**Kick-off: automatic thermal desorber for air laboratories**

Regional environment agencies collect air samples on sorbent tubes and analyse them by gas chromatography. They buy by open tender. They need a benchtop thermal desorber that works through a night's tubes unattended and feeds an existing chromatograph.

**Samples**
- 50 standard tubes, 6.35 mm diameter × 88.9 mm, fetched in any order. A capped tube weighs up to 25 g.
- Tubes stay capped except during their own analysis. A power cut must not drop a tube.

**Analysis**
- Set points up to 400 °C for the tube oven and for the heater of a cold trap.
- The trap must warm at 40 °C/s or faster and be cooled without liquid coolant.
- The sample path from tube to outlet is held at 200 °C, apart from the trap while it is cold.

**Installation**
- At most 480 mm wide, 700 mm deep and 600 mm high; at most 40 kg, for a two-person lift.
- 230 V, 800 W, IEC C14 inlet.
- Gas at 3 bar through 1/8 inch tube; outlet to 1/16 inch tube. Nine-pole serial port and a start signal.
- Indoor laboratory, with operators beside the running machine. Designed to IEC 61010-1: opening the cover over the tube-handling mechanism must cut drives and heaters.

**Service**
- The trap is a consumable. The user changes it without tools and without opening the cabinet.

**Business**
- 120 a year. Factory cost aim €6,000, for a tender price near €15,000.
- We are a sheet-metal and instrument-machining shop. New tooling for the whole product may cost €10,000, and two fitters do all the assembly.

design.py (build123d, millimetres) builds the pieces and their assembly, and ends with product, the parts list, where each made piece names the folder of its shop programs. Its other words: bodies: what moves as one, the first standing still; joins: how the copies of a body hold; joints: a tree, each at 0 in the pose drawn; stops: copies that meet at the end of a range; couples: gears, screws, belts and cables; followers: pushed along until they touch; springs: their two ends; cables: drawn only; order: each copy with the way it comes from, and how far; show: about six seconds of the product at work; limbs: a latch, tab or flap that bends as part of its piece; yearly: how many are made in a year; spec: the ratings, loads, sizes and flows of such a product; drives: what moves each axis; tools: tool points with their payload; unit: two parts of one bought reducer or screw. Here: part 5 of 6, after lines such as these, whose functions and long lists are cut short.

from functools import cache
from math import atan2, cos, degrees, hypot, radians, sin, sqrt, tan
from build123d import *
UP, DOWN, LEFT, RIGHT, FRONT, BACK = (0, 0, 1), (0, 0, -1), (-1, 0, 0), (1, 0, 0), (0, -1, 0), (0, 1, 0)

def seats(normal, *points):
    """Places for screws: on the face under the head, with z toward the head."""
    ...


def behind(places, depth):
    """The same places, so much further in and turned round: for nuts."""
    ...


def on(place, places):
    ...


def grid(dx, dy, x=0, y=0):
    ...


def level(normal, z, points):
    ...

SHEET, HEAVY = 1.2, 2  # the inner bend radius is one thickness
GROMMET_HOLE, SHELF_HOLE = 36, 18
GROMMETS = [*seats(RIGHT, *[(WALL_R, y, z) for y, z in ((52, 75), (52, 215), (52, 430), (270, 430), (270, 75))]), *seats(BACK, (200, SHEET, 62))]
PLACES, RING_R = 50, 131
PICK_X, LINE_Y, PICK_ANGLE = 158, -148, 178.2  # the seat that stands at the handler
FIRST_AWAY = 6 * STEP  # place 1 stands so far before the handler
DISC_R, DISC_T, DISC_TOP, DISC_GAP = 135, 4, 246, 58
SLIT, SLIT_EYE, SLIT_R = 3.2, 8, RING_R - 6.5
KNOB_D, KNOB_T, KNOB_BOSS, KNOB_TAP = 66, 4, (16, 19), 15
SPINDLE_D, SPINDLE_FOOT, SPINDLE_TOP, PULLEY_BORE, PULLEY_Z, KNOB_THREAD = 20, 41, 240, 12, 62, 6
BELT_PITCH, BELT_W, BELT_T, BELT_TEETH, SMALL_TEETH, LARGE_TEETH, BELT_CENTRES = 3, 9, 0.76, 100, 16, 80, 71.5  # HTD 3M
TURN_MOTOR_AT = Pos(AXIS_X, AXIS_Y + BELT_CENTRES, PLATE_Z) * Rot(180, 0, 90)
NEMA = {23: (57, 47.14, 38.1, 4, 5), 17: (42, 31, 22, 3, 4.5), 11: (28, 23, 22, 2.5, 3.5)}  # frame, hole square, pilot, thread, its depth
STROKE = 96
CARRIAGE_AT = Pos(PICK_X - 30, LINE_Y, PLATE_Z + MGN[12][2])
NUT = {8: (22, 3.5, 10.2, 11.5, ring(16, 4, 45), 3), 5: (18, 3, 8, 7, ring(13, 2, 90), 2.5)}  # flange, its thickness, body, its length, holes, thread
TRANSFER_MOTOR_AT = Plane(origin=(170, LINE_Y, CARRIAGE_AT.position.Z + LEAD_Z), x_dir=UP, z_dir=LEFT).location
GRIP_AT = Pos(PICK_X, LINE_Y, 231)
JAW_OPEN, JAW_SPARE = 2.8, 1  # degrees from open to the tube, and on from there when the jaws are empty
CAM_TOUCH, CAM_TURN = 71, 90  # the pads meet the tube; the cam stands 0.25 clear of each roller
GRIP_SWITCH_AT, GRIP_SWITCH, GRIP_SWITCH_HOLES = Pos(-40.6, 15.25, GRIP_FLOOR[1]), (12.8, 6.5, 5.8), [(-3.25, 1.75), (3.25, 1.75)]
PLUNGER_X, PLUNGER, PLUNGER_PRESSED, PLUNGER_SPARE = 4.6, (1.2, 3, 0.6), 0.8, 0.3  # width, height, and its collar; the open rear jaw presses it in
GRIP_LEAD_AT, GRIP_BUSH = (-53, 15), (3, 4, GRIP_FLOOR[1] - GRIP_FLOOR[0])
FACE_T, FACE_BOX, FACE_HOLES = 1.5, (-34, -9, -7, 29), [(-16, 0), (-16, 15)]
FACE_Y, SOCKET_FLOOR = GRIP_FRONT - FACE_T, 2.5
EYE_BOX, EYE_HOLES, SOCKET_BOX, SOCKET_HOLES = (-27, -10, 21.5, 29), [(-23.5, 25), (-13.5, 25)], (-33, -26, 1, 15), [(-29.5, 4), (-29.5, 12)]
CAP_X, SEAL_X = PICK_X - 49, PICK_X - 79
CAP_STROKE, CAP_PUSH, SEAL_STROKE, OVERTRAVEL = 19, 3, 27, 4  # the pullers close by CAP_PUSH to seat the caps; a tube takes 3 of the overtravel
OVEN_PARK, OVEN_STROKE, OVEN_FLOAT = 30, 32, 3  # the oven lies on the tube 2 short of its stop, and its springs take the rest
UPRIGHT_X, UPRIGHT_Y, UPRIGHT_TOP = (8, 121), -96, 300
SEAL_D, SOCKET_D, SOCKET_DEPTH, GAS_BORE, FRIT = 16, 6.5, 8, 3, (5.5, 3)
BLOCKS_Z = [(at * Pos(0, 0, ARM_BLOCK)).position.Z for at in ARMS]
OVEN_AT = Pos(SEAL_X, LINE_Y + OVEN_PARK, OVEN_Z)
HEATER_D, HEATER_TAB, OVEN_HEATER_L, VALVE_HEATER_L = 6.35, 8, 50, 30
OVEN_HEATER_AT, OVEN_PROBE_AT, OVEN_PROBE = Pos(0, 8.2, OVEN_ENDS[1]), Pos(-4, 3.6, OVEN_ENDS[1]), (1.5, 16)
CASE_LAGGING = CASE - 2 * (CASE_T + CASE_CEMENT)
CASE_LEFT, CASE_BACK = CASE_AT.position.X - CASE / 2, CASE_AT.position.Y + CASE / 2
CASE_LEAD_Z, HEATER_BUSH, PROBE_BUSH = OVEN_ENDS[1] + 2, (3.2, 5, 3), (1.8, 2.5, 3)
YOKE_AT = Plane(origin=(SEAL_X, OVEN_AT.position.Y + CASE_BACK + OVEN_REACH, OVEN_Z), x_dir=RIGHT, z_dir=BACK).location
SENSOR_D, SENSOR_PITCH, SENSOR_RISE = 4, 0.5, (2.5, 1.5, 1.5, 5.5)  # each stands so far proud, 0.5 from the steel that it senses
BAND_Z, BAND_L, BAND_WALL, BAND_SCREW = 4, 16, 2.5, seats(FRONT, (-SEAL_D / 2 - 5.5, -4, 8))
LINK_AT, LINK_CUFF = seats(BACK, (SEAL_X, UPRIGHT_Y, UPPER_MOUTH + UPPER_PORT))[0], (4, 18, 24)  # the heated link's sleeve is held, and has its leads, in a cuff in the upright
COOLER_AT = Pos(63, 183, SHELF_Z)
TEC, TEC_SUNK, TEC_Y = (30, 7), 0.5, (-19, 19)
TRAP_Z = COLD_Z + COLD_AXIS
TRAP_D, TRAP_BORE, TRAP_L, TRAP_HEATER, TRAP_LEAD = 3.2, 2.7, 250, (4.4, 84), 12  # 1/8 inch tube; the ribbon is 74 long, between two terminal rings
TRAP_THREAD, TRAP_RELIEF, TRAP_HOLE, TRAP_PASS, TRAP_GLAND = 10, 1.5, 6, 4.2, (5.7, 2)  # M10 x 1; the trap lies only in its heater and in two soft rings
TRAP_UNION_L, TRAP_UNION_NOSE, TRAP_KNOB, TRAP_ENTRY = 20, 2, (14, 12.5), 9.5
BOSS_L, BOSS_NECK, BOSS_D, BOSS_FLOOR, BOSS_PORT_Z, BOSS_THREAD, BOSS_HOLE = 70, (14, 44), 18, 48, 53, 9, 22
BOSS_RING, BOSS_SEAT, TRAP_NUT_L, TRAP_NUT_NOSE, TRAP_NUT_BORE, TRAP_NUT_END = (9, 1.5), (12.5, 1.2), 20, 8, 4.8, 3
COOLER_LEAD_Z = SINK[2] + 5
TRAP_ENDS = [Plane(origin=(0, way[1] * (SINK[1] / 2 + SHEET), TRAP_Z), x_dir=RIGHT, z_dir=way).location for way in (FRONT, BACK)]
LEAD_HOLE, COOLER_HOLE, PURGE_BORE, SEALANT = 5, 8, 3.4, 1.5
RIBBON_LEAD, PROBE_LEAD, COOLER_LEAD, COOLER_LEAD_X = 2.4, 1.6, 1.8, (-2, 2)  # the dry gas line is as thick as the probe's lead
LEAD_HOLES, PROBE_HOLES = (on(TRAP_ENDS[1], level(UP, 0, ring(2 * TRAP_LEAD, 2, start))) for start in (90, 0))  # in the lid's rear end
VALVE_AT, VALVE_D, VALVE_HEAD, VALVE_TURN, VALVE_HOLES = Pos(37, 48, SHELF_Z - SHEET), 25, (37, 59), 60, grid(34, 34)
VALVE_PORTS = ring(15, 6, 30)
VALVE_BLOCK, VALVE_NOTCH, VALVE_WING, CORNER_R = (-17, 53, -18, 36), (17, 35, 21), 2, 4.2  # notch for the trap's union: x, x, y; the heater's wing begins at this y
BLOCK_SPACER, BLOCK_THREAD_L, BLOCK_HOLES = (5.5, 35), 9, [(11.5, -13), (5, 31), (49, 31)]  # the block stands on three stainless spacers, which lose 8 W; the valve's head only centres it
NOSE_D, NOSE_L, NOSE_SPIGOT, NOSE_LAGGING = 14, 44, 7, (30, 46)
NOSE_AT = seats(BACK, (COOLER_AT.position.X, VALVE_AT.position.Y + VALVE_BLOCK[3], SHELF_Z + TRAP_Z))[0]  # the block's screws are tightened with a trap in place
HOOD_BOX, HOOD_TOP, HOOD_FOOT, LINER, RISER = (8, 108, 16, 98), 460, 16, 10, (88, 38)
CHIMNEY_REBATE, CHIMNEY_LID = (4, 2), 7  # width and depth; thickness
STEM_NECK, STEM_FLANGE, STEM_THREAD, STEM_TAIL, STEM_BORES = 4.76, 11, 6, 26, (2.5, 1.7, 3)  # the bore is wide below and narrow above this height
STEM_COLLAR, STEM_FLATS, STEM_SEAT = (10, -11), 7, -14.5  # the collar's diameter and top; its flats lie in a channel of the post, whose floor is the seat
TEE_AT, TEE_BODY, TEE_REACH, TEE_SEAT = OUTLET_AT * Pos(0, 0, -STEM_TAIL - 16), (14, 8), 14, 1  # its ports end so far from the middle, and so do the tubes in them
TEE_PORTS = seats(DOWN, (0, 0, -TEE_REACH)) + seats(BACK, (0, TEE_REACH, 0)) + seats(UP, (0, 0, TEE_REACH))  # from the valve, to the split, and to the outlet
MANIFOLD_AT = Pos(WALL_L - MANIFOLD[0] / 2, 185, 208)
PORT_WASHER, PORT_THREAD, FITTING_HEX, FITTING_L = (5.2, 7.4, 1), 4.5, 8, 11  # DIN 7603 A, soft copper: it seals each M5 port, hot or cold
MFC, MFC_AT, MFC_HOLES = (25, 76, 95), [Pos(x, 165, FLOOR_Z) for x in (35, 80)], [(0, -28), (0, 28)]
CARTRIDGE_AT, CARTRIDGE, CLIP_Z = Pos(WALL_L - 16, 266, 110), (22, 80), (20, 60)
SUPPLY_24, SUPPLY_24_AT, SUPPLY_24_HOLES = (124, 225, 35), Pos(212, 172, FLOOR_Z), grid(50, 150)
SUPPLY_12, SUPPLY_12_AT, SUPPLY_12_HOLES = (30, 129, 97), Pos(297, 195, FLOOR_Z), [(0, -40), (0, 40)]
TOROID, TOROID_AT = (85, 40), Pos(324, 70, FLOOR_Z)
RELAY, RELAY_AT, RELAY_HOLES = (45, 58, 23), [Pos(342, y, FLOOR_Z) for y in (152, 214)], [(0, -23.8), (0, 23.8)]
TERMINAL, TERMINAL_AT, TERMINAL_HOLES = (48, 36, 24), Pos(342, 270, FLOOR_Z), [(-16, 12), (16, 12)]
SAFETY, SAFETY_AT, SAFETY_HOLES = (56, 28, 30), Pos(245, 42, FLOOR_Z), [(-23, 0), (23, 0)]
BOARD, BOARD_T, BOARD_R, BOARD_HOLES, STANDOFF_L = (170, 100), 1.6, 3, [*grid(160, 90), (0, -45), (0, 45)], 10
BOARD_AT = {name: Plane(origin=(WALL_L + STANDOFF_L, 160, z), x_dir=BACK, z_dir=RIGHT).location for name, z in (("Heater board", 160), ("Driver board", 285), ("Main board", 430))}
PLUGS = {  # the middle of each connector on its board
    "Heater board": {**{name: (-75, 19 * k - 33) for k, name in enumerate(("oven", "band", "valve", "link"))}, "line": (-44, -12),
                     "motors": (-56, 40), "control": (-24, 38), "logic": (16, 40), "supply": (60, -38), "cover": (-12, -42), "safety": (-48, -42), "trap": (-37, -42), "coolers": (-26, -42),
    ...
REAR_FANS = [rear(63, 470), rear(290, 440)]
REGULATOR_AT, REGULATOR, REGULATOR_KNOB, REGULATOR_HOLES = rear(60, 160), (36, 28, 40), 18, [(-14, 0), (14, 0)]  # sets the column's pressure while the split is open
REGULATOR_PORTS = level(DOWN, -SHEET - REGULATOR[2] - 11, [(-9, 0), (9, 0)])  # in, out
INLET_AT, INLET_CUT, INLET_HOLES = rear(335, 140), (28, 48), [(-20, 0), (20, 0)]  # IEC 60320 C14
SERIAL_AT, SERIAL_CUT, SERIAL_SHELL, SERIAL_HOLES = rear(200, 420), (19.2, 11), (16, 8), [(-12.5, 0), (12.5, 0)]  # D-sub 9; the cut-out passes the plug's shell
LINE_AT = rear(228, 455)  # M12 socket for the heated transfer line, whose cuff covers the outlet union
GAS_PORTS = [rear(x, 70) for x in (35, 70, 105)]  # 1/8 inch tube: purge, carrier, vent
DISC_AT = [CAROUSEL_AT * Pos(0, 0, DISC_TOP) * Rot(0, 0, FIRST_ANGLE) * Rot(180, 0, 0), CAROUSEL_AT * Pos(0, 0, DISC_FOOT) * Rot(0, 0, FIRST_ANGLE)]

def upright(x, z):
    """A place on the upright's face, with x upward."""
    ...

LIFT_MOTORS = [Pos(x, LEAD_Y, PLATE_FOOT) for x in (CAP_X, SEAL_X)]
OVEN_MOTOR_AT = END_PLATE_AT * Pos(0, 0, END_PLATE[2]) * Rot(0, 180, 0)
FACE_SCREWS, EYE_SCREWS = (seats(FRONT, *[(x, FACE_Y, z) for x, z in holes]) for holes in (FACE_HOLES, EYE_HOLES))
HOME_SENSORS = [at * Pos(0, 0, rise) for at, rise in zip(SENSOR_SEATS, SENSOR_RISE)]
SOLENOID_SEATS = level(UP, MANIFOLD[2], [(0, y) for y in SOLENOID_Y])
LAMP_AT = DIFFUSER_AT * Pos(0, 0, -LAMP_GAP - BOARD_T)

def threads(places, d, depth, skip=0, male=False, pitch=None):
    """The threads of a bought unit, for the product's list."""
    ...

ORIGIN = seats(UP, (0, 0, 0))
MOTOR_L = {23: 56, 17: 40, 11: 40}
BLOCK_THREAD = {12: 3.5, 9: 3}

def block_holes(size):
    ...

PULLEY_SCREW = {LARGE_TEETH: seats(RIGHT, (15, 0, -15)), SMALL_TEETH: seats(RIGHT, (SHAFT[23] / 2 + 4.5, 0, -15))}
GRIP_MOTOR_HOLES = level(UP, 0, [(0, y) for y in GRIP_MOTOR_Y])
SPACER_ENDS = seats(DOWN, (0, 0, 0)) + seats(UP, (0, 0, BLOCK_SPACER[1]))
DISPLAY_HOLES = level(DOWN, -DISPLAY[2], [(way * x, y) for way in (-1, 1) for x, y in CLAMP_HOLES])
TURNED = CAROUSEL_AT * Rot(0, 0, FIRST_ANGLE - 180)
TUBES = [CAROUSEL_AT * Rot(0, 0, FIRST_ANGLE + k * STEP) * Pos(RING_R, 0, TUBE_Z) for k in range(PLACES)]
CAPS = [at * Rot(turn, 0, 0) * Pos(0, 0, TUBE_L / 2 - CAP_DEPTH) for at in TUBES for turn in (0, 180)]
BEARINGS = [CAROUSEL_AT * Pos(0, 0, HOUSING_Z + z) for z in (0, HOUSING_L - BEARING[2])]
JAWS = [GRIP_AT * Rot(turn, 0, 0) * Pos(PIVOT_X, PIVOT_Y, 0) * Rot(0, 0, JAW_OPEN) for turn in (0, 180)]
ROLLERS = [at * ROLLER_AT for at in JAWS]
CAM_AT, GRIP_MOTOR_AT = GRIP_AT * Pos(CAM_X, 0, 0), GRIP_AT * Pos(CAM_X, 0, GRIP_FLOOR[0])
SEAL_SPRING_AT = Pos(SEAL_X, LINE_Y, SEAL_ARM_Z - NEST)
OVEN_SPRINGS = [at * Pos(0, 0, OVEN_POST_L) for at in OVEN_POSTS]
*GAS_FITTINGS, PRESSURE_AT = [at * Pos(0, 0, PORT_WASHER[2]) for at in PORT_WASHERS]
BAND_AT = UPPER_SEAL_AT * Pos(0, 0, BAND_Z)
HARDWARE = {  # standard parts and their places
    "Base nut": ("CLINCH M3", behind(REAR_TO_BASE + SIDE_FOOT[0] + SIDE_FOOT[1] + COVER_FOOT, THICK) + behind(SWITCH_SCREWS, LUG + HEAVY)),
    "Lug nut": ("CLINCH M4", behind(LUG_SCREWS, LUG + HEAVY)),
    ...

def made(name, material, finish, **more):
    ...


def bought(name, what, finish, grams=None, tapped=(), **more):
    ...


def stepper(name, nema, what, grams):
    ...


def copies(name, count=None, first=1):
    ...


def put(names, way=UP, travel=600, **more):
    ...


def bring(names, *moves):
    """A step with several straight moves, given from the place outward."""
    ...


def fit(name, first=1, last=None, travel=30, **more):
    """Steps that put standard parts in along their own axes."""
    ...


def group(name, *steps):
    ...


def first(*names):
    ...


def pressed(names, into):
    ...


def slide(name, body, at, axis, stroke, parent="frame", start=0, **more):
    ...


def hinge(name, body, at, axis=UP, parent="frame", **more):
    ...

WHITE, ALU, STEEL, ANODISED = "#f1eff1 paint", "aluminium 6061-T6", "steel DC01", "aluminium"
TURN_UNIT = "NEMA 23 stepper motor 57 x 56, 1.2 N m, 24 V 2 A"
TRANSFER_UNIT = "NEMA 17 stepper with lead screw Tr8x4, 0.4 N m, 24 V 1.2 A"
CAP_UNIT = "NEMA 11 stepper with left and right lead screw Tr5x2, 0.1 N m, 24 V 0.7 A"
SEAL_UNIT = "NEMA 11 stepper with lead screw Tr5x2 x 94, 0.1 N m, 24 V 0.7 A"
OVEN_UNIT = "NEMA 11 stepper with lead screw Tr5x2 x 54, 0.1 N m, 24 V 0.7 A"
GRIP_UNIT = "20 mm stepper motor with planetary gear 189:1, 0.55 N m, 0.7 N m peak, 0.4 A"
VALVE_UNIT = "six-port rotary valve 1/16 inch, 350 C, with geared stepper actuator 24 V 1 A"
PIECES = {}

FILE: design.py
for entry in [
    *[made(name, STEEL, WHITE) for name in ("Base", "Central wall", "Bulkhead", "Front panel", "Recess", "Rear panel", "Side panel", "Vent housing", "Screen housing", "Left cover", "Cover wall", "Pedestal", "Deck", "Slot cover")],
    *[made(name, STEEL, "zinc steel") for name in ("Shelf", "Deck bearer", "Screen clamp", "Baffle")],
    *[made(name, "stainless steel 304", "stainless steel") for name in ("Hood", "Cooler lid")],
    *[made(name, ALU, ANODISED) for name in ("Mechanism plate", "Upright", "Head plate", "Pillar", "Bearing housing", "Hub", "Carriage", "Motor bracket", "Post", "Slide arm", "Yoke", "End plate",
                                             "Tee post", "Sink base", "Cold block", "Manifold")],
    made("Fin plate", "aluminium 6063-T6", ANODISED),
    *[made(name, "stainless steel 303", "stainless steel") for name in ("Guide rod", "Jaw", "Upper fork", "Lower fork")],
    *[made(name, "stainless steel 316", "stainless steel") for name in ("Lower seal", "Upper seal")],
    made("Outlet stem", "stainless steel 316", "stainless steel", threads=threads(seats(DOWN, (0, 0, -STEM_TAIL)), STEM_THREAD, STEM_TAIL + STEM_SEAT - 1.5, male=True)),
    *[made(name, "FR4", "green plastic") for name in ("Main board", "Driver board", "Heater board", "Lamp board")],
    *[made(name, "spring steel", "steel") for name in ("Jaw spring", "Seal spring", "Oven spring")],
    *[made(name, "silicone", "#b5563c rubber") for name in ("Foam slab", "Foam end")],  # closed-cell sponge
    made("Dust filter", "foam", "black plastic"),
    made("Jaw pad", "silicone", "black rubber"),
    made("Guard", STEEL, "#143a20 paint"),
    made("Oven", "copper", "nickel"),
    made("Oven case", "aluminium 6063-T6", "#2c2c2e aluminium"),
    made("Oven post", "brass C360", "brass"),
    made("Cam", "stainless steel 420", "stainless steel"),
    made("Spindle", "stainless steel 303", "stainless steel", threads=threads(seats(UP, (0, 0, SPINDLE_TOP)), KNOB_THREAD, 14, male=True)),
    made("Centre cap", "acetal (POM)", "#f4f2f4 plastic", threads=threads(seats(DOWN, (0, 0, -KNOB_BOSS[1])), KNOB_THREAD, KNOB_TAP)),
    made("Trap boss", "brass C360", "brass", threads=threads(seats(UP, (0, 0, BOSS_L)), TRAP_THREAD, BOSS_THREAD - BOSS_SEAT[1], BOSS_SEAT[1], pitch=1)),
    made("Trap nut", "stainless steel 303", "stainless steel", threads=threads(seats(UP, (0, 0, BOSS_L - TRAP_RELIEF)), TRAP_THREAD, BOSS_THREAD - 4, male=True, pitch=1)),
    made("Hot nose", "brass C360", "brass", threads=threads(seats(UP, (0, 0, -TRAP_RELIEF)), TRAP_THREAD, NOSE_SPIGOT - TRAP_RELIEF - 0.7, male=True, pitch=1)),
    made("Valve block", ALU, ANODISED, threads=threads([VALVE_AT.inverse() * NOSE_AT], TRAP_THREAD, VALVE_BLOCK[3] - VALVE_NOTCH[2], pitch=1)),
    made("Trap union", "stainless steel 316", "stainless steel", threads=threads(seats(DOWN, (0, 0, TRAP_UNION_NOSE + 0.7)), TRAP_THREAD, TRAP_KNOB[1] - TRAP_UNION_NOSE - 2.7, male=True, pitch=1)),
    made("Gripper body", ALU, "#2c2c2e aluminium"),
    made("Face plate", "stainless steel 304", "#7d7a76 stainless steel"),
    made("Tube", "stainless steel 316", "#5c524e stainless steel"),
    made("Cap", "PTFE", "#f7f6f8 plastic"),
    made("Disc", "acetal (POM)", "#f4f2f4 plastic"),
    made("Drum ring", "aluminium 5052-H32", WHITE),
    made("Bezel", "acrylic", "black plastic"),
    made("Diffuser", "acrylic", "#0e4a22 plastic"),
    made("Clamp strip", "phenolic laminate", "brown plastic"),
    bought("Foot", "rubber foot 42 x 20", "black rubber", 30, material="rubber"),
    bought("Grommet", "rubber grommet 36 x 1.2", "black rubber", material="rubber"),
    *[bought(f"{name} grommet", f"silicone grommet {hole} x 1.2", "#b5563c rubber", material="silicone") for name, hole in (("Shelf", SHELF_HOLE), ("Trap", BOSS_HOLE))],
    *[bought(f"{name} grommet", f"silicone membrane grommet {hole} x 1.2, pierced {bores}", "#b5563c rubber", material="silicone") for name, hole, bores in (
        ("Lead", LEAD_HOLE, RIBBON_LEAD), ("Probe", LEAD_HOLE, PROBE_LEAD), ("Cooler", COOLER_HOLE, f"2 x {COOLER_LEAD}"), ("Purge", TRAP_HOLE, f"{PURGE_BORE}, for 300 C"))],
    bought("Lid sealant", "neutral-cure silicone sealant", "#b5563c rubber", material="silicone"),
    bought("Cable clip", "self-adhesive cable clip 3", "white plastic", material="PA6"),
    bought("Lock washer", "toothed lock washer DIN 6798 A 4.3", "zinc steel", material="spring steel"),
    bought("Buffer", "rubber buffer 6 x 9 with M3 stud", "black rubber", 1, threads(ORIGIN, 3, 6, male=True)),
    bought("Display", "7-inch touch display module 5 V 3 W", "#a9cff5 plastic", 330, threads(DISPLAY_HOLES, 3, 6)),
    bought("Lamp spacer", "nylon spacer 3.2 x 6 x 8", "white plastic", material="PA6"),
    bought("Outlet union", "stainless low-volume union tee for 1/16 inch tube, bore 0.5, with one flush plug", "stainless steel", material="stainless steel 316"),
    bought("Outlet liner", "inert-coated stainless tube 1/16 inch, bore 0.5", "stainless steel", material="stainless steel 316"),
    bought("Split tee", "stainless zero-dead-volume tee for 1/16 inch tube, bore 0.5", "stainless steel", material="stainless steel 316"),
    *[{name: {"bought": "BEARING 6002"}} for name in ("Inner ring", "Outer ring")],
    *[{name: {"bought": "BEARING 683"}} for name in ("Roller inner ring", "Roller outer ring")],
    bought("Circlip", "circlip DIN 471 15 x 1", "blackened steel", material="spring steel", flexible=True),
    bought("Large pulley", "timing pulley HTD 3M, 80 teeth", ANODISED, 130, threads(PULLEY_SCREW[LARGE_TEETH], 5, 9)),  # the flag's hole is reamed at the bench
    bought("Small pulley", "timing pulley HTD 3M, 16 teeth", ANODISED, 8, threads(PULLEY_SCREW[SMALL_TEETH], 3, 4.5)),
    bought("Belt", f"timing belt HTD {BELT_TEETH * BELT_PITCH}-3M-{BELT_W}", "black rubber", 6, material="rubber"),
    stepper("Carousel motor", 23, TURN_UNIT, 520), bought("Carousel rotor", TURN_UNIT, "steel"),
    stepper("Transfer motor", 17, TRANSFER_UNIT, 210), bought("Transfer spindle", TRANSFER_UNIT, "steel"),
    bought("Transfer nut", TRANSFER_UNIT, "brass", 12, threads(level(DOWN, 0, NUT[8][4]), 3, NUT[8][1])),
    stepper("Cap motor", 11, CAP_UNIT, 115), bought("Cap spindle", CAP_UNIT, "steel"), bought("Cap nut", CAP_UNIT, "brass", 7),
    stepper("Seal motor", 11, SEAL_UNIT, 115), bought("Seal spindle", SEAL_UNIT, "steel"), bought("Seal nut", SEAL_UNIT, "brass", 7),
    stepper("Oven motor", 11, OVEN_UNIT, 115), bought("Oven spindle", OVEN_UNIT, "steel"),
    bought("Oven nut", OVEN_UNIT, "brass", 7, threads(level(DOWN, 0, NUT[5][4]), 2.5, NUT[5][1])),
    bought("Grip motor", GRIP_UNIT, "black paint", 48, threads(GRIP_MOTOR_HOLES, 2.5, 5)), bought("Grip shaft", GRIP_UNIT, "steel", 2),
    *[bought(name, "subminiature microswitch 5 V 0.1 A", "black plastic", grams) for name, grams in (("Grip switch", 0.5), ("Grip plunger", 0.02))],
    bought("Transfer rail", "linear guide MGN12H x 150", "steel", 98), bought("Transfer block", "linear guide MGN12H x 150", "steel", 54, threads(block_holes(12), 3, BLOCK_THREAD[12])),
    bought("Cap rail", "linear guide MGN9C x 135", "steel", 51), bought("Cap block", "linear guide MGN9C x 135", "steel", 16, threads(block_holes(9), 3, BLOCK_THREAD[9])),
    bought("Seal rail", "linear guide MGN9C x 95", "steel", 36), bought("Seal block", "linear guide MGN9C x 95", "steel", 16, threads(block_holes(9), 3, BLOCK_THREAD[9])),
    bought("Jaw pivot", "shoulder screw 4 x 16, M3", "stainless steel", 3, threads(ORIGIN, 3, 4, male=True)),
    bought("Head bush", "sintered bronze bush 5 x 8 x 8", "bronze", material="sintered bronze"),
    bought("Yoke bush", "sintered bronze bush 8 x 12 x 24", "bronze", material="sintered bronze"),
    bought("Filter", "sintered stainless filter disc 5.5 x 3", "stainless steel", material="sintered stainless steel"),
    bought("Fitting", "compression fitting M5 for 1/16 inch tube", "stainless steel", 3, threads(ORIGIN, 5, PORT_THREAD, male=True), material="stainless steel 316"),
    bought("Port washer", "sealing washer DIN 7603 A 5 x 7.5, soft copper", "copper", material="copper"),
    bought("Restrictor", "fitting M5 for 1/16 inch tube with sintered restrictor, 150 ml/min at 3 bar", "stainless steel", 3, threads(ORIGIN, 5, PORT_THREAD, male=True), material="stainless steel 316"),
    bought("Block spacer", "stainless hexagon spacer M3 x 35, tapped at both ends", "stainless steel", None, threads(SPACER_ENDS, 3, BLOCK_THREAD_L), material="stainless steel 303"),
    bought("Seal spacer", "steatite spacer 3.2 x 6 x 5", "white ceramic", 0.3),
    *[bought(name, "PTFE bush %g x %g x %g" % size, "white plastic", material="PTFE") for name, size in (("Oven bush", HEATER_BUSH), ("Probe bush", PROBE_BUSH))],
    bought("Gripper bush", "nylon bush 3 x 4 x 5", "white plastic", material="PA6"),
    bought("Cap sensor", "reflective optical sensor 5 V", "black plastic", 2, threads(EYE_SCREWS, 2, 5, FACE_T)),
    bought("Sensor plug", "keyed four-pole plug", "#efe9d2 plastic", 1),
    bought("Flex socket", "keyed eight-pole socket", "black plastic", 1),
    bought("Home sensor", "inductive sensor M4 x 22, 24 V, PNP", "stainless steel", 2, threads(ORIGIN, SENSOR_D, 22, male=True, pitch=SENSOR_PITCH)),
    bought("Slot sensor", "slotted optical sensor 5 V", "black plastic", 3),
    bought("Cover switch", "door interlock switch 24 V 3 A", "black plastic", 8),
    bought("Thermocouple", "screw-in thermocouple type K, M4", "stainless steel", 1.5, threads(ORIGIN, 4, 6, male=True)),
    bought("Oven heater", "cartridge heater 1/4 inch x 55 with side leads, 24 V 150 W", "stainless steel", 9),
    bought("Oven probe", "sheathed duplex thermocouple type K, 1.5 x 20", "stainless steel", 0.3),
    bought("Valve heater", "flanged cartridge heater 24 V 60 W with thermal fuse", "stainless steel", 7),
    bought("Band heater", "band heater 16 x 16, 24 V 30 W with thermocouple and thermal fuse", "brass", 20, threads(BAND_SCREW, 3, 3.25, 4.75)),
    bought("Link heater", "heating sleeve 4 x 320 for 1/16 inch tube, 24 V 20 W, with thermocouple and silicone cuff", "#b5563c rubber", 12, material="silicone"),  # the sleeve itself is among the cables
    bought("Oven fan", "fan 40 x 10, 24 V 1 W", "black plastic", 15),
    bought("Rear fan", "fan 80 x 25, 24 V 3 W", "black plastic", 85),
    bought("Valve", VALVE_UNIT, "stainless steel", 620, threads(level(UP, 0, VALVE_HOLES), 3, 6)), bought("Valve rotor", VALVE_UNIT, "brown plastic", 20),
    *[bought(name, f"ceramic fibre {what}", "white ceramic", grams) for name, what, grams in (  # the lagging is cut from board with a knife
        ("Liner", "cup 97 x 79 x 79", 70), ("Liner floor", "board 97 x 79 x 10", 19), ("Chimney", "sleeve 40 x 76 x 47", 21), ("Chimney lid", "board 15 x 66 x 7", 1.7),
        ("Nose lagging", "sleeve 14 x 30 x 46", 8), ("Seal lagging", "shell 11 x 23 x 35", 2))],
    bought("Oven liner", f"microporous insulation cup {CASE_LAGGING:g} x {CASE_LAGGING:g} x 59", "white ceramic", 5), bought("Oven lid", f"microporous insulation board {CASE_LAGGING:g} x {CASE_LAGGING:g} x 6", "white ceramic", 0.6),
    bought("Cooler", "two-stage thermoelectric module 30 x 30 x 7, 12 V 3 A, for 200 C", "white ceramic", 24),
    bought("Trap", "packed, inert-coated stainless tube 3.2 x 250 with swaged nose", "stainless steel", material="stainless steel 316"),
    bought("Trap heater", "nichrome ribbon heater in a flared glass sleeve with ceramic pips, 12 V 150 W, with duplex thermocouple", "white ceramic", 1.5),
    bought("Solenoid valve", "cartridge solenoid valve 2/2, M10 x 1, 24 V 3 W", "black plastic", 55, threads(ORIGIN, 10, 6, male=True, pitch=1)),
    bought("Pressure sensor", "pressure sensor 0 to 600 kPa, M5, 5 V", "stainless steel", 22, threads(ORIGIN, 5, PORT_THREAD, male=True)),
    bought("Flow controller", "mass flow controller 200 ml/min, 24 V 4 W", ANODISED, 480, threads(level(DOWN, 0, MFC_HOLES), 4, 8)),
    bought("Vent trap", "charcoal cartridge 22 x 80", "stainless steel", 60),
    bought("Trap clip", "pipe clip 22", "black plastic", 3, material="PA6"),
    bought("Gas port", "bulkhead union for 1/8 inch tube, M10 x 1", "stainless steel", 20, threads(ORIGIN, 10, 14, male=True, pitch=1)),
    bought("Start socket", "panel socket M12, 4 poles", "nickel", 15, threads(ORIGIN, 12, 14, male=True, pitch=1)),
    bought("Line socket", "panel socket M12 with B key, 4 poles, 4 A", "nickel", 15, threads(ORIGIN, 12, 14, male=True, pitch=1)),
    bought("Split regulator", "back-pressure regulator 0 to 400 kPa with graduated knob, for 1/16 inch tube", ANODISED, 120, threads(level(UP, -SHEET, REGULATOR_HOLES), 3, 6)),
    bought("Serial socket", "D-sub 9 panel socket", "nickel", 8, threads(level(UP, -SHEET, SERIAL_HOLES), 3, 5)),
    bought("Mains inlet", "IEC C14 inlet with switch and fuse, 230 V 6.3 A", "black plastic", 45),
    bought("Main supply", "enclosed power supply 230 V to 24 V 450 W", ANODISED, 850, threads(level(DOWN, 0, SUPPLY_24_HOLES), 4, 6)),
    bought("Cooler supply", "enclosed power supply 230 V to 12 V 100 W", ANODISED, 340, threads(level(DOWN, 0, SUPPLY_12_HOLES), 4, 6)),
    bought("Terminal block", "covered terminal block, 2 x 4 poles, 250 V 16 A", "grey plastic", 45),
    bought("Trap transformer", "potted toroidal transformer 230 V to 12 V 80 VA with thermal fuse", "black plastic", 1050, threads(behind(ORIGIN, 0), 6, 14)),
    bought("Trap relay", "solid-state relay 230 V AC 25 A with terminal cover", "black plastic", 110),
    bought("Cooler relay", "solid-state relay 60 V DC 25 A with terminal cover", "black plastic", 110),
    bought("Safety relay", "covered power relay 250 V AC 16 A, coil 24 V 1.2 W", "black plastic", 55),
    *[{name: {"bought": kind}} for name, (kind, _) in HARDWARE.items()],
]:
    PIECES.update(entry)
for name in ("Cap ring", "Seal ring", "Face ring", "Trap ring", "Boss ring", "Seat ring", "Solenoid ring"):  # the face ring and the trap's rings are of the perfluorinated kind, FFKM, good to 320 C
    PIECES[name]["material"] = "rubber FKM"
for name in ("Face screw", "Side screw", "Housing screw", "Cover screw", "Rear screw", "Upper seal screw", "Valve block screw", "Tee post screw", "Tee nut"):
    PIECES[name]["finish"] = "stainless steel"

BODIES = {
    "frame": ["Base-1"],
    "carousel": ["Spindle-1", "Circlip-1", "Large pulley-1", "Large pulley screw-1", "Home flag-1", "Drive pin-1", "Hub-1", "Centre cap-1", *copies("Inner ring", 2), *copies("Disc", 2), *copies("Drum ring", 2),
                 *copies("Disc screw"), *copies("Tube", PLACES, 2), *copies("Cap", 2 * PLACES, 3), *copies("Cap ring", first=3)],
    "sample": ["Tube-1"],
    "upper cap": ["Cap-1", "Cap ring-1"],
    "lower cap": ["Cap-2", "Cap ring-2"],
    "carousel rotor": ["Carousel rotor-1", "Small pulley-1", "Small pulley screw-1"],
    "carriage": ["Transfer block-1", "Carriage-1", "Transfer nut-1", "Post-1", "Gripper body-1", "Grip motor-1", "Grip switch-1", "Gripper bush-1", "Face plate-1", "Cap sensor-1", "Sensor plug-1", "Flex socket-1", *copies("Post dowel"), *copies("Gripper dowel"), *copies("Jaw pivot", 2), *copies("Jaw spring", 2),
                 *[c for name in ("Carriage", "Transfer nut", "Post foot", "Post head", "Grip motor", "Grip switch", "Face", "Sensor", "Socket") for c in copies(name + " screw")]],
    "transfer rotor": ["Transfer spindle-1"],
    "cam": ["Grip shaft-1", "Cam-1", *copies("Cam screw")],
    "rear jaw": ["Jaw-1", "Jaw pad-1", "Roller pin-1", "Roller inner ring-1"],
    "front jaw": ["Jaw-2", "Jaw pad-2", "Roller pin-2", "Roller inner ring-2"],
    "rear roller": ["Roller outer ring-1"],
    "front roller": ["Roller outer ring-2"],
    "plunger": ["Grip plunger-1"],
    "upper puller": ["Cap block-1", "Slide arm-1", "Cap nut-1", "Upper fork-1", *copies("Arm screw", 4), *copies("Arm nut screw", 2), *copies("Fork screw", 2)],
    "lower puller": ["Cap block-2", "Slide arm-2", "Cap nut-2", "Lower fork-1", *copies("Arm screw", 8, 5), *copies("Arm nut screw", 4, 3), *copies("Fork screw", 4, 3)],
    "cap rotor": ["Cap spindle-1"],
    "seal slide": ["Seal block-1", "Slide arm-3", "Seal nut-1", "Seal spring-1", *copies("Arm screw", 12, 9), *copies("Arm nut screw", 6, 5)],
    "seal head": ["Lower seal-1", "Seal ring-1", "Filter-1", "Port washer-1", "Fitting-1", "Seal clip-1"],
    "seal rotor": ["Seal spindle-1"],
    "oven": ["Yoke-1", "Home target-1", "Oven nut-1", *copies("Yoke bush", 2), *copies("Oven spring", 2), *copies("Oven nut screw")],
    "oven head": ["Oven case-1", "Oven liner-1", "Oven lid-1", "Oven bush-1", "Probe bush-1", "Oven-1", "Oven heater-1", "Oven probe-1", *copies("Oven stud"), *copies("Oven post", 2), *copies("Oven clip")],
    "oven rotor": ["Oven spindle-1"],
    "valve rotor": ["Valve rotor-1"],
}

JOINS = [
    *[join for sheet, nuts in (("Base-1", "Base nut"), ("Base-1", "Foot nut"), ("Base-1", "Lug nut"), ("Central wall-1", "Wall nut"), ("Central wall-1", "Standoff"), ("Bulkhead-1", "Bulkhead nut"),
                               ("Front panel-1", "Panel nut"), ("Shelf-1", "Shelf nut"), ("Slot cover-1", "Slot cover nut"), ("Rear panel-1", "Rear nut"), ("Upright-1", "Stop pin"),
                               ("Carriage-1", "Post dowel"), ("Gripper body-1", "Gripper dowel"), ("Shelf-1", "Block stud"), ("Yoke-1", "Home target"), ("Oven case-1", "Oven stud")) for join in pressed(copies(nuts), sheet)],
    *pressed([f"Bearer nut-{k}" for k in (1, 2, 5, 6)], "Deck bearer-1"), *pressed([f"Bearer nut-{k}" for k in (3, 4, 7, 8)], "Deck bearer-2"),
    *pressed(["Earth stud-1"], "Base-1"), *pressed(["Earth stud-2"], "Rear panel-1"),
    *pressed(copies("Dowel", 2), "Mechanism plate-1"), *pressed([*copies("Dowel", 4, 3), "Head bush-1"], "Head plate-1"),
    *pressed([*copies("Inner ring", 2), "Drive pin-1"], "Spindle-1"), *pressed(["Home flag-1"], "Large pulley-1"),
    *[join for k in (1, 2) for join in pressed([f"Jaw-{k}", f"Roller inner ring-{k}"], f"Roller pin-{k}")],
    *pressed(copies("Yoke bush", 2), "Yoke-1"), *pressed(["Filter-1"], "Lower seal-1"), *pressed(["Filter-2"], "Upper seal-1"),
    *pressed(["Link heater-1"], "Upright-1"), *pressed(["Gripper bush-1"], "Gripper body-1"), *pressed(["Oven bush-1", "Probe bush-1"], "Oven case-1"),
    *pressed(["Sensor plug-1"], "Cap sensor-1"),  # held by its contacts and latch
    *[[f"Cap ring-{k + 1}", f"Tube-{k // 2 + 1}", "press"] for k in range(2, 2 * PLACES)],
    *[[f"Cap ring-{k + 1}", f"Cap-{k + 1}", "press"] for k in range(2 * PLACES)],
    *[[tube, disc, "snap"] for tube in copies("Tube", PLACES, 2) for disc in copies("Disc", 2)],
    *[[grommet, "Central wall-1", "snap"] for grommet in copies("Grommet", len(GROMMETS) - 1)], [f"Grommet-{len(GROMMETS)}", "Front panel-1", "snap"],
    *[[grommet, "Shelf-1", "snap"] for grommet in copies("Shelf grommet", 3)], ["Trap grommet-1", "Rear panel-1", "snap"],
    *[[grommet, "Cooler lid-1", "snap"] for grommet in [*copies("Lead grommet", 2), *copies("Probe grommet", 2), *copies("Cooler grommet", 2), "Purge grommet-1"]],
    *[[f"Lid sealant-{k}", wall, "glue"] for k in (1, 2) for wall in ("Cooler lid-1", f"Fin plate-{k}")],
    ["Recess-1", "Front panel-1", "weld"], ["Cover wall-1", "Left cover-1", "weld"], ["Deck-1", "Pedestal-1", "weld"],  # TIG from inside
    *[[name, "Outlet stem-1", "solder"] for name in ("Outlet liner-1", "Outlet union-1")], ["Trap boss-1", "Cooler lid-1", "solder"],
    ["Split tee-1", "Outlet liner-1", "crimp"],  # the nut swages its ferrule onto the tube
    *[[lid, "Chimney-1", "rests"] for lid in copies("Chimney lid", 2)],
    ["Bezel-1", "Display-1", "glue"], ["Diffuser-1", "Front panel-1", "glue"], ["Cable clip-1", "Base-1", "glue"], ["Cable clip-2", "Head plate-1", "glue"],  # acrylic foam tape
    ["Dust filter-1", "Vent housing-1", "glue"],  # on hook-and-loop tape, to be washed
    ["Jaw pad-1", "Jaw-1", "glue"], ["Jaw pad-2", "Jaw-2", "glue"],  # silicone adhesive
    ["Outer ring-1", "Bearing housing-1", "glue"],  # retaining compound against the belt's pull; the upper ring is free to slide
    ["Trap heater-1", "Cold block-1", "glue"],  # ceramic cement, on the pips only; the trap slides through the heater
    *[[name, "Oven case-1", "glue"] for name in ("Oven liner-1", "Oven lid-1")], ["Seal lagging-1", "Upper seal-1", "glue"], ["Chimney-1", "Hood-1", "glue"],  # ceramic cement
    ["Band heater-1", "Upper seal-1", "clamp"], *[["Vent trap-1", clip, "snap"] for clip in copies("Trap clip", 2)],
    *pressed(copies("Trap ring"), "Trap-1"),  # stretched over it
]

JOINTS = [
    hinge("carousel", "carousel", BEARINGS[1], after={"transfer": 15}),
    slide("sample", "sample", TUBES[0], Plane(Rot(0, 0, FIRST_AWAY)).x_dir * -1, PICK_X - SEAL_X, "carousel", comes_out=True, after={"transfer": STROKE, "carousel": -FIRST_AWAY, "uncap": CAP_STROKE}),
    slide("upper cap", "upper cap", CAPS[0], UP, CAP_STROKE, "sample", comes_out=True, holds_by=["Cap ring-1", "Tube-1"], after={"transfer": 15, "carousel": 180}),
    slide("lower cap", "lower cap", CAPS[1], DOWN, CAP_STROKE, "sample", comes_out=True, holds_by=["Cap ring-2", "Tube-1"], after={"transfer": 15, "carousel": 180}),
    hinge("carousel rotor", "carousel rotor", TURN_MOTOR_AT),
    slide("transfer", "carriage", CARRIAGE_AT, LEFT, STROKE),
    hinge("transfer rotor", "transfer rotor", TRANSFER_MOTOR_AT, LEFT),
    hinge("grip", "cam", CAM_AT, UP, "carriage", range=[0, CAM_TURN], after={"transfer": 15}),
    hinge("rear jaw", "rear jaw", JAWS[0], DOWN, "carriage", range=[0, JAW_OPEN + JAW_SPARE]),
    hinge("front jaw", "front jaw", JAWS[1], UP, "carriage", range=[0, JAW_OPEN + JAW_SPARE]),
    hinge("rear roller", "rear roller", ROLLERS[0], UP, "rear jaw"),
    hinge("front roller", "front roller", ROLLERS[1], UP, "front jaw"),
    slide("plunger", "plunger", GRIP_AT * GRIP_SWITCH_AT * Pos(PLUNGER_X, 0, GRIP_SWITCH[2] / 2), FRONT, PLUNGER_PRESSED, "carriage", start=-PLUNGER_SPARE),
    slide("uncap", "upper puller", upright(CAP_X, BLOCKS_Z[0]), UP, CAP_STROKE, start=-CAP_PUSH, after={"transfer": PICK_X - CAP_X}),
    slide("lower puller", "lower puller", upright(CAP_X, BLOCKS_Z[1]), DOWN, CAP_STROKE, start=-CAP_PUSH),
    hinge("cap rotor", "cap rotor", LIFT_MOTORS[0]),
    slide("seal", "seal slide", upright(SEAL_X, BLOCKS_Z[2]), UP, SEAL_STROKE),
    slide("seal overtravel", "seal head", SEAL_SPRING_AT, DOWN, OVERTRAVEL, "seal slide"),
    hinge("seal rotor", "seal rotor", LIFT_MOTORS[1]),
    slide("oven", "oven", YOKE_AT, FRONT, OVEN_STROKE),
    slide("oven overtravel", "oven head", OVEN_SPRINGS[0], BACK, OVEN_FLOAT, "oven"),
    hinge("oven rotor", "oven rotor", OVEN_MOTOR_AT, FRONT),
    hinge("valve", "valve rotor", VALVE_AT, range=[0, VALVE_TURN]),
]

FINGERS = [  # of place 1
    {"name": f"{disc} finger {k + 1}", "of": f"Disc-{n + 1}", "box": [(SLIT_R, 4 * way - 4, -1), (DISC_R + 1, 4 * way + 4, DISC_T + 1)],
     "at": (DISC_AT[n] * Pos(SLIT_R, way * 3, DISC_T / 2)).position, "axis": Plane(DISC_AT[n]).z_dir * way, "range": [0, 4]}
    for n, disc in enumerate(("upper", "lower")) for k, way in enumerate((1, -1))
]

ORDER = group(
    "machine",
    group("base", first("Base-1"), fit("Base nut"), fit("Foot nut"), fit("Lug nut"), put("Earth stud-1", DOWN, 30), put("Lock washer-1"), fit("Earth nut", 1, 1)),
    put("@base"), put(copies("Foot", 4), DOWN), fit("Foot screw"),
    group("wall", first("Central wall-1"), fit("Wall nut"), put(copies("Standoff"), LEFT, 30), put(copies("Grommet", len(GROMMETS) - 1), RIGHT, 30)),
    group("bulkhead", first("Bulkhead-1"), fit("Bulkhead nut")),
    group("front", first("Front panel-1"), fit("Panel nut"), put("Recess-1", BACK), fit("Recess screw"), put(f"Grommet-{len(GROMMETS)}", BACK), put("Diffuser-1", BACK), put(copies("Lamp spacer", 4), BACK), put("Lamp board-1", BACK), fit("Lamp screw")),
    put(["Slot sensor-1", "Cover switch-1"]), fit("Switch screw"), put("Cable clip-1"), put(copies("Pillar", 4)), fit("Pillar foot screw"),
    group("transfer drive", first("Motor bracket-1"), put(["Transfer motor-1", "Transfer spindle-1", "Transfer nut-1"], RIGHT), fit("Transfer motor screw")),
    group("lower seal", first("Lower seal-1"), put("Filter-1"), put("Seal ring-1"), put("Port washer-1", LEFT), put("Fitting-1", LEFT)),
    group("head", first("Upper seal-1"), put("Filter-2", DOWN), put("Face ring-1", DOWN), put("Band heater-1", DOWN), fit("Band screw"), put("Port washer-2", BACK), put("Fitting-2", BACK), put("Seal lagging-1", RIGHT),
          put(copies("Seal spacer", 2)), put("Head plate-1"), fit("Upper seal screw"), put(["Head bush-1", "Cable clip-2"]), put(copies("Dowel", 4, 3), DOWN)),
    group("yoke", first("Yoke-1"), put([*copies("Yoke bush", 2), "Home target-1"], BACK)),
    group("carriage", first("Carriage-1"), put(copies("Post dowel"), FRONT)),
    group("oven drive", first("End plate-1"), put(["Oven motor-1", "Oven spindle-1", "Oven nut-1"], BACK), fit("Oven motor screw"), put("Home sensor-4", BACK), fit("Sensor nut", 4, 4)),
    group("oven core", first("Oven-1"), put(["Oven heater-1", "Oven probe-1"])),
    group("oven", first("Oven case-1"), put(copies("Oven stud"), FRONT), put("Oven liner-1"), put("@oven core"), put("Oven lid-1"), put(["Oven bush-1", "Probe bush-1"], LEFT, 20), put(copies("Oven post", 2), BACK), put(copies("Oven spring", 2), BACK)),
    group("shaft", first("Spindle-1"), put(["Inner ring-2", "Outer ring-2"], DOWN), put("Drive pin-1", Plane(TURNED).x_dir)),  # each bearing is pressed by its inner ring
    group("spindle", first("Bearing housing-1"), put("@shaft"), put(["Inner ring-1", "Outer ring-1"], DOWN), put("Circlip-1", DOWN)),
    group("pulley", first("Large pulley-1"), put("Home flag-1", DOWN)),
    group("carousel drive", first("Carousel motor-1", "Carousel rotor-1"), put("Small pulley-1", DOWN), fit("Small pulley screw")),
    *[group(f"bearer {k + 1}", first(f"Deck bearer-{k + 1}"), fit("Bearer nut", 2 * k + 1, 2 * k + 2), fit("Bearer nut", 2 * k + 5, 2 * k + 6)) for k in range(2)],

    group(
        "mechanism", first("Mechanism plate-1"), put(copies("Dowel", 2)), put("Home sensor-1", DOWN), fit("Sensor nut", 1, 1),
        put("Upright-1"), fit("Upright screw"), put(copies("Home sensor", 3, 2), BACK), fit("Sensor nut", 2, 3), put("Oven fan-1", BACK), fit("Oven fan screw"),
        put(copies("Guide rod", 2), BACK), fit("Rod front screw"), put("@yoke", BACK), put("@oven drive", BACK), fit("Rod rear screw"), fit("Oven nut screw"),
        put(["Cap rail-1", *copies("Cap block", 2)], FRONT), put(["Seal rail-1", "Seal block-1"], FRONT),
        fit("Lift rail screw", 1, 3, aside={"Cap block-1": (0, 0, 20), "Cap block-2": (0, 0, 40)}), fit("Lift rail screw", 4, 7, aside={"Cap block-1": (0, 0, -50), "Cap block-2": (0, 0, -25)}),
        fit("Lift rail screw", 8, 10, aside={"Seal block-1": (0, 0, 25)}), fit("Lift rail screw", 11, 12, aside={"Seal block-1": (0, 0, -10)}), fit("Stop pin"),
        put(["Seal motor-1", "Seal spindle-1", "Seal nut-1"], DOWN), fit("Lift motor screw", 5, 8), put("Slide arm-3", RIGHT), fit("Arm screw", 9, 12), fit("Arm nut screw", 5, 6),
        put(["Cap motor-1", "Cap spindle-1", *copies("Cap nut", 2)], DOWN), fit("Lift motor screw", 1, 4),
        put("Slide arm-1", LEFT), put("Slide arm-2", RIGHT), fit("Arm screw", 1, 8), fit("Arm nut screw", 1, 2), bring(copies("Arm nut screw", 4, 3), (0, 0, -12), (100, 0, 0)), put(["Upper fork-1", "Lower fork-1"], FRONT), fit("Fork screw"),
        put("Seal spring-1"), put("@lower seal"), put("Seal clip-1", FRONT), put("@oven", FRONT), put("Oven clip-1", DOWN, 20), put("Oven clip-2", UP, 20), put("@head"), fit("Head screw"), put("Link heater-1", BACK),
        put(["Transfer rail-1", "Transfer block-1"], FRONT), fit("Transfer rail screw", 1, 4), fit("Transfer rail screw", 5, 6, aside={"Transfer block-1": (-60, 0, 0)}), put(copies("Buffer", 2)),
        put("@carriage", FRONT), fit("Carriage screw"), put("@transfer drive", RIGHT), fit("Bracket screw"), fit("Transfer nut screw"),
        put("@spindle"), fit("Bearing housing screw"), put("@pulley", DOWN), fit("Large pulley screw"), put("@carousel drive"), fit("Carousel motor screw"), {"put": ["Belt-1"], "in_place": "wound"},
        put("@bearer 1"), put("@bearer 2"), fit("Bearer screw"),
    ),
    put("@mechanism"), fit("Pillar head screw"), bring("@bulkhead", (0, 60, 0), (0, 0, 600)), put("@wall"), put("@front"), fit("Chassis screw"),
    put([f"{name}-1" for name in BOARD_AT], RIGHT), fit("Board screw"),
    bring("Main supply-1", (12, 0, 0), (0, 0, 600)), put(["Cooler supply-1", "Trap transformer-1", "Terminal block-1", "Trap relay-1", "Cooler relay-1", "Safety relay-1", *copies("Flow controller", 2)]), fit("Unit screw"), fit("Lug screw"), fit("Transformer screw"),
    *[group(f"solenoid {k}", first(f"Solenoid valve-{k}"), put([f"Solenoid ring-{k}", f"Seat ring-{k}"], DOWN, 20)) for k in range(1, 5)],
    group("manifold", first("Manifold-1"), *[put(f"@solenoid {k}") for k in range(1, 5)], put(copies("Port washer", 6, 3), DOWN), put([*copies("Fitting", 5, 3), "Restrictor-1"], DOWN),
          put("Port washer-7", FRONT), put("Fitting-6", FRONT), put("Port washer-8", BACK), put("Fitting-7", BACK), put("Port washer-11", LEFT), put("Pressure sensor-1", LEFT)),
    put("@manifold", LEFT), fit("Manifold screw"), put(copies("Trap clip", 2), LEFT), fit("Clip screw"), put("Vent trap-1", LEFT),
    group("trap union", first("Trap union-1"), put("Trap ring-1", BACK), put("Port washer-9", FRONT), put("Fitting-8", FRONT)),
    group("outlet", first("Outlet stem-1"), put("Outlet liner-1"), put("Outlet union-1")),
    group("tee", first("Tee post-1"), put("@outlet"), fit("Tee nut"), put("Split tee-1", DOWN, 40)),
    group("valve block", first("Valve block-1"), put("Valve heater-1", FRONT), fit("Heater screw"), put("Thermocouple-1"), put("Hot nose-1", BACK), put("@trap union", FRONT), put("@tee"), fit("Tee post screw")),
    group("cold block", first("Cold block-1"), put("Trap heater-1", BACK)),
    group("lid", first("Cooler lid-1"), put("Trap boss-1", BACK), put("Port washer-10", DOWN, 20), put("Fitting-9", DOWN, 20)),
    group(
        "cooler", first("Sink base-1"), put(copies("Cooler", 2)), put("@cold block"), put(copies("Clamp strip", 2)), fit("Strip screw"),
        *[put(name, FRONT) for name in ("Foam slab-2", "Foam slab-1", "Foam end-1")], *[put(name, BACK) for name in ("Foam slab-3", "Foam slab-4", "Foam end-2")],
        put("@lid"), fit("Lid screw"), put(["Cooler grommet-1", "Purge grommet-1"], FRONT), put("Cooler grommet-2", BACK),
        *[bring(name, (0, 10, 0), 8 * (at.position - TRAP_ENDS[1].position)) for name, at in zip(copies("Lead grommet", 2) + copies("Probe grommet", 2), LEAD_HOLES + PROBE_HOLES)],
        put("Fin plate-1", RIGHT), put("Fin plate-2", LEFT), fit("Fin screw"), {"put": copies("Lid sealant", 2), "in_place": "poured"},
    ),
    group(
        "shelf", first("Shelf-1"), fit("Shelf nut"), put(copies("Block stud"), DOWN, 30), put(copies("Shelf grommet", 3)), put(["Valve-1", "Valve rotor-1"], DOWN), fit("Valve screw"), put(copies("Block spacer", 3)), put("Liner floor-1"), put("@valve block"), fit("Valve block screw"),
        put("Nose lagging-1", BACK), put("Liner-1"), put("Hood-1"), fit("Hood screw"), put("Chimney-1"),
        *[bring(lid, (0, 0, CHIMNEY_REBATE[1] + 0.5), 100 * Vector(way)) for lid, way in zip(copies("Chimney lid", 2), (RIGHT, LEFT))], put("@cooler"), fit("Sink screw"),
    ),
    put("@shelf"), fit("Shelf screw"), put("Baffle-1"), fit("Baffle screw"),
    group("slot cover", first("Slot cover-1"), fit("Slot cover nut")), bring("@slot cover", (0, 40, 0), (0, 0, 100)), fit("Slot cover screw"),
    group(
        "rear", first("Rear panel-1"), fit("Rear nut"), put("Earth stud-2", BACK, 30), put("Lock washer-2", FRONT), fit("Earth nut", 2, 2),
        put(copies("Rear fan", 2), FRONT), fit("Rear fan screw"), fit("Rear fan nut"), put(["Serial socket-1", "Split regulator-1"], FRONT),
        put(["Mains inlet-1", *copies("Gas port", 3), "Start socket-1", "Line socket-1", "Trap grommet-1"], BACK), fit("Rear unit screw"), fit("Gas port nut"), fit("Socket nut"),
    ),
    put("@rear", BACK), fit("Rear screw"),
    group("trap nut", first("Trap nut-1"), put("Boss ring-1", FRONT)), put("Trap-1", BACK), put("Trap ring-2", BACK), put("@trap nut", BACK),
    bring("Guard-1", (2, 0, 0), (0, 0, 600)), fit("Guard screw"),
    group("pedestal", first("Pedestal-1"), put("Deck-1")), put("@pedestal"), fit("Deck screw"),
    group("carousel", first("Hub-1"), put("Disc-2", DOWN), fit("Disc screw", 5, 8), put("Drum ring-2"), put("Drum ring-1"), put("Disc-1"), fit("Disc screw", 1, 4)),
    put("@carousel"), put("Centre cap-1"),
    *[group(f"cap {k + 1}", first(f"Cap-{k + 1}"), put(f"Cap ring-{k + 1}", Plane(at).z_dir * -1, 10)) for k, at in enumerate(CAPS)],
    *[step for k, at in enumerate(TUBES) for step in (group(f"tube {k + 1}", first(f"Tube-{k + 1}"), put(f"@cap {2 * k + 1}", UP, 20), put(f"@cap {2 * k + 2}", DOWN, 20)), put(f"@tube {k + 1}", Plane(at).x_dir, 14))],
    group("face", first("Face plate-1"), put("Cap sensor-1", BACK), fit("Sensor screw"), put("Sensor plug-1")),
    *[group(f"jaw {k + 1}", first(f"Jaw-{k + 1}"), put([f"Roller inner ring-{k + 1}", f"Roller outer ring-{k + 1}"], way, 10), put(f"Roller pin-{k + 1}", UP, 20), put(f"Jaw pad-{k + 1}", way, 10)) for k, way in enumerate((FRONT, BACK))],
    group(
        "gripper", first("Gripper body-1"), put(copies("Gripper dowel"), FRONT), put(["Grip motor-1", "Grip shaft-1"], DOWN), fit("Grip motor screw"), put("Cam-1"), fit("Cam screw"), put("Gripper bush-1"), put(["Grip switch-1", "Grip plunger-1"]), fit("Grip switch screw"),
        put("Jaw spring-1", FRONT), put("@jaw 1"), put("@jaw 2"), put(copies("Jaw pivot", 2)),
        put("Jaw spring-2", FRONT), put("@face", FRONT), fit("Face screw"), put("Flex socket-1", FRONT), fit("Socket screw"),
    ),
    bring("@gripper", (-15, 0, 0), (0, -200, 0)), put("Post-1", FRONT), fit("Post foot screw"), fit("Post head screw"),
    put("Side panel-1", LEFT), put("Side panel-2", RIGHT), fit("Side screw"),
    group("vent housing", first("Vent housing-1"), put("Dust filter-1", BACK)),
    group("display", first("Display-1"), put("Bezel-1", FRONT)),
    group("screen housing", first("Screen housing-1"), put("@display", FRONT), put(copies("Screen clamp", 2), BACK), fit("Clamp screw")),
    bring("@vent housing", (-110, 0, 0), (0, 0, 600)), put("@screen housing"), fit("Housing screw"),  # all lines are made up and tested before the housings go on
    group("left cover", first("Left cover-1"), put("Cover wall-1", LEFT)), put("@left cover", FRONT), fit("Cover screw"),
)["steps"]

def ends(place, normal, *points):
    """Terminals of a unit, with z the way that the lead leaves."""
    return on(place, seats(normal, *points))


def plug(board, name):
    if board == "Lamp":
        return ends(LAMP_AT, DOWN, (*PLUGS["Lamp board"][name], 0))[0]
    return BOARD_AT[f"{board} board"] * Pos(*PLUGS[f"{board} board"][name], BOARD_T)


def motor_socket(place, nema):
    return ends(place, BACK, (0, NEMA[nema][0] / 2 + 5, 5.5 - MOTOR_L[nema]))[0]


def terminals(place, size, **named):
    """Screw terminals on the step at the rear of a supply: x, and y from the step's middle."""
    return {name: place * Pos(x, size[1] / 2 - 5 + y, size[2] - 10) for name, (x, y) in named.items()}


def cable(d, finish, start, way, end, lead=()):
    """From start to end by straight runs: x150 goes to x = 150, a bare x to the end's own x, x,y aslant. Bends have a radius of 3.5 d; lead: points on moving bodies."""
    corners = [start.position]
    for run in way.split():
        here = list(corners[-1])
        for word in run.split(","):
            axis = "xyz".index(word[0])
            here[axis] = float(word[1:]) if word[1:] else tuple(end.position)[axis]
        corners.append(Vector(here))
    corners[-1] = end.position
    runs = [b - a for a, b in zip(corners, corners[1:])]
    points = [(corners[0], runs[0])]
    for corner, before, after in zip(corners[1:], runs, runs[1:]):
        points += [(corner - before.normalized() * 3.5 * d, before), (corner + after.normalized() * 3.5 * d, after)]
    points.append((corners[-1], runs[-1]))
    return {"d": d, "finish": finish, "through": [*map(list, lead), *[["frame", point, run.normalized()] for point, run in points]]}


LIVE, NEUTRAL, EARTH, PLUS, MINUS = "brown plastic", "blue plastic", "green-yellow plastic", "red plastic", "black plastic"
POWER, SIGNAL, HOT, GAS = "black rubber", "grey plastic", "white glass fibre", "stainless steel"
INLET = dict(zip("LNE", ends(INLET_AT, DOWN, (-8, 10, -28), (8, 10, -28), (0, -10, -28))))
LIVES, NEUTRALS = (on(TERMINAL_AT, level(UP, TERMINAL[2], [(x, y) for x in (18, 6, -6, -18)])) for y in (-12, 0))
MAIN = terminals(SUPPLY_24_AT, SUPPLY_24, L=(52, 0), N=(42, 0), E=(32, 0), minus=(-20, 0), plus=(-32, 0))
COOL = terminals(SUPPLY_12_AT, SUPPLY_12, L=(9, 3), E=(9, -3), N=(3, 0), plus=(-3, 0), minus=(-9, 3), minus2=(-9, -3))
TRAP_RELAY, COOL_RELAY = (dict(zip(("feed", "load", "load2", "control"), on(at, level(UP, RELAY[2], [(-14, 22), (14, 24), (14, 18), (-14, -22)])))) for at in RELAY_AT)
WINDINGS = on(TOROID_AT, level(UP, TOROID[1], grid(24, 40)))
SAFETY_RELAY = dict(zip(("feed", "load", "coil"), on(SAFETY_AT, level(UP, SAFETY[2], [(12, 8), (12, -8), (-12, 0)]))))
RING_Y = TRAP_HEATER[1] / 2 - 1.5
RIBBON = [ends(COOLER_AT, (0, 0, -way), (0, way * RING_Y, TRAP_Z - way * TRAP_HEATER[0] / 2))[0] for way in (-1, 1)]
TRAP_PROBE = ends(COOLER_AT, LEFT, (-TRAP_HEATER[0] / 2, RING_Y, TRAP_Z))[0]
COOLER_LEADS = [at for y, normal in zip(TEC_Y, (FRONT, BACK)) for at in ends(COOLER_AT, normal, *[(x, y + normal[1] * TEC[0] / 2, COOLER_LEAD_Z) for x in COOLER_LEAD_X])]
BAND_LEADS = ends(BAND_AT, FRONT, *[(0, -SEAL_D / 2 - BAND_WALL, z) for z in (9, 14)])
MFC_IN, MFC_OUT = ([ends(at, normal, (0, normal[1] * (MFC[1] / 2 + 16), 13))[0] for at in MFC_AT] for normal in (BACK, FRONT))
GAS_TAILS, SENSOR_TAILS = behind(GAS_PORTS, 14), behind(HOME_SENSORS, 22)
SOLENOID_TOPS = [MANIFOLD_AT * at * Pos(0, 0, 37) for at in SOLENOID_SEATS]
FAN_LEADS = [ends(at, FRONT, (20, -40, -12))[0] for at in REAR_FANS]
LINK_X, LINK_Y = RISER[0] + 2, RISER[1] + 4
LINK_END = seats(DOWN, (LINK_X, LINK_Y, 392)) + seats(UP, (LINK_X, LINK_Y, 392))  # where the heated sleeve of the link from the upper seal ends
LINK_LEADS = seats(RIGHT, *[(SEAL_X + LINK_CUFF[1] / 2, UPRIGHT_Y + y, LINK_AT.position.Z) for y in (20, 14)])  # its heater and its thermocouple
LINE_LEADS = ends(LINE_AT, DOWN, (-2, 0, -14), (2, 0, -14))
NIPPLES = [at * Pos(0, 0, FITTING_L) for at in GAS_FITTINGS]
PORTS = dict(zip(("tube", "trap front", "outlet", "carrier", "trap rear", "vent"), on(VALVE_AT, level(UP, VALVE_HEAD[1] + 5, VALVE_PORTS))))
TRAP_PORTS, TEE, SPLIT = NIPPLES[8:], on(TEE_AT, TEE_PORTS), on(REGULATOR_AT, REGULATOR_PORTS)
CHARCOAL = ends(CARTRIDGE_AT, UP, (0, 0, CARTRIDGE[1] + 8)) + ends(CARTRIDGE_AT, DOWN, (0, 0, -8))

# Leads on moving bodies, as far as the loop that follows their stroke
GRIPPER_LOOP = [("carriage", (GRIP_AT * Pos(SOCKET_BOX[0] + 3.5, FACE_Y - 2.2, SOCKET_BOX[2])).position, DOWN), ("carriage", (119, -170.5, 205), DOWN), ("carriage", (119, -179, 180), DOWN), ("carriage", (108, -186, 150), DOWN)]
HEATER_LOOP, PROBE_LOOP = ([("oven head", (OVEN_AT * Pos(x, at.position.Y, z)).position, way) for x, z, way in ((at.position.X - d / 2, CASE_LEAD_Z, LEFT), (CASE_LEFT - 2, CASE_LEAD_Z, LEFT), (out, CASE_LEAD_Z + 12, UP))]
                           for at, d, out in ((OVEN_HEATER_AT, HEATER_D - 0.05, -24), (OVEN_PROBE_AT, OVEN_PROBE[0], -28)))
PURGE_LOOP = [("seal head", NIPPLES[0].position, LEFT), ("seal head", (52, -148, 149), LEFT)]
SWITCH_LEAD = [((-46.6, GRIP_LEAD_AT[1], -4), LEFT), ((*GRIP_LEAD_AT, -8), DOWN), ((*GRIP_LEAD_AT, -13), DOWN), ((-54.5, 6, -20), FRONT), ((-52, -9, -21), (0.6, -0.8, 0)), ((-42, -14.5, -21), RIGHT),
               ((-35.5, -23, -11), UP), ((-35.5, -23, -1), UP), ((SOCKET_BOX[0] + 0.4, -23, 4), RIGHT)]
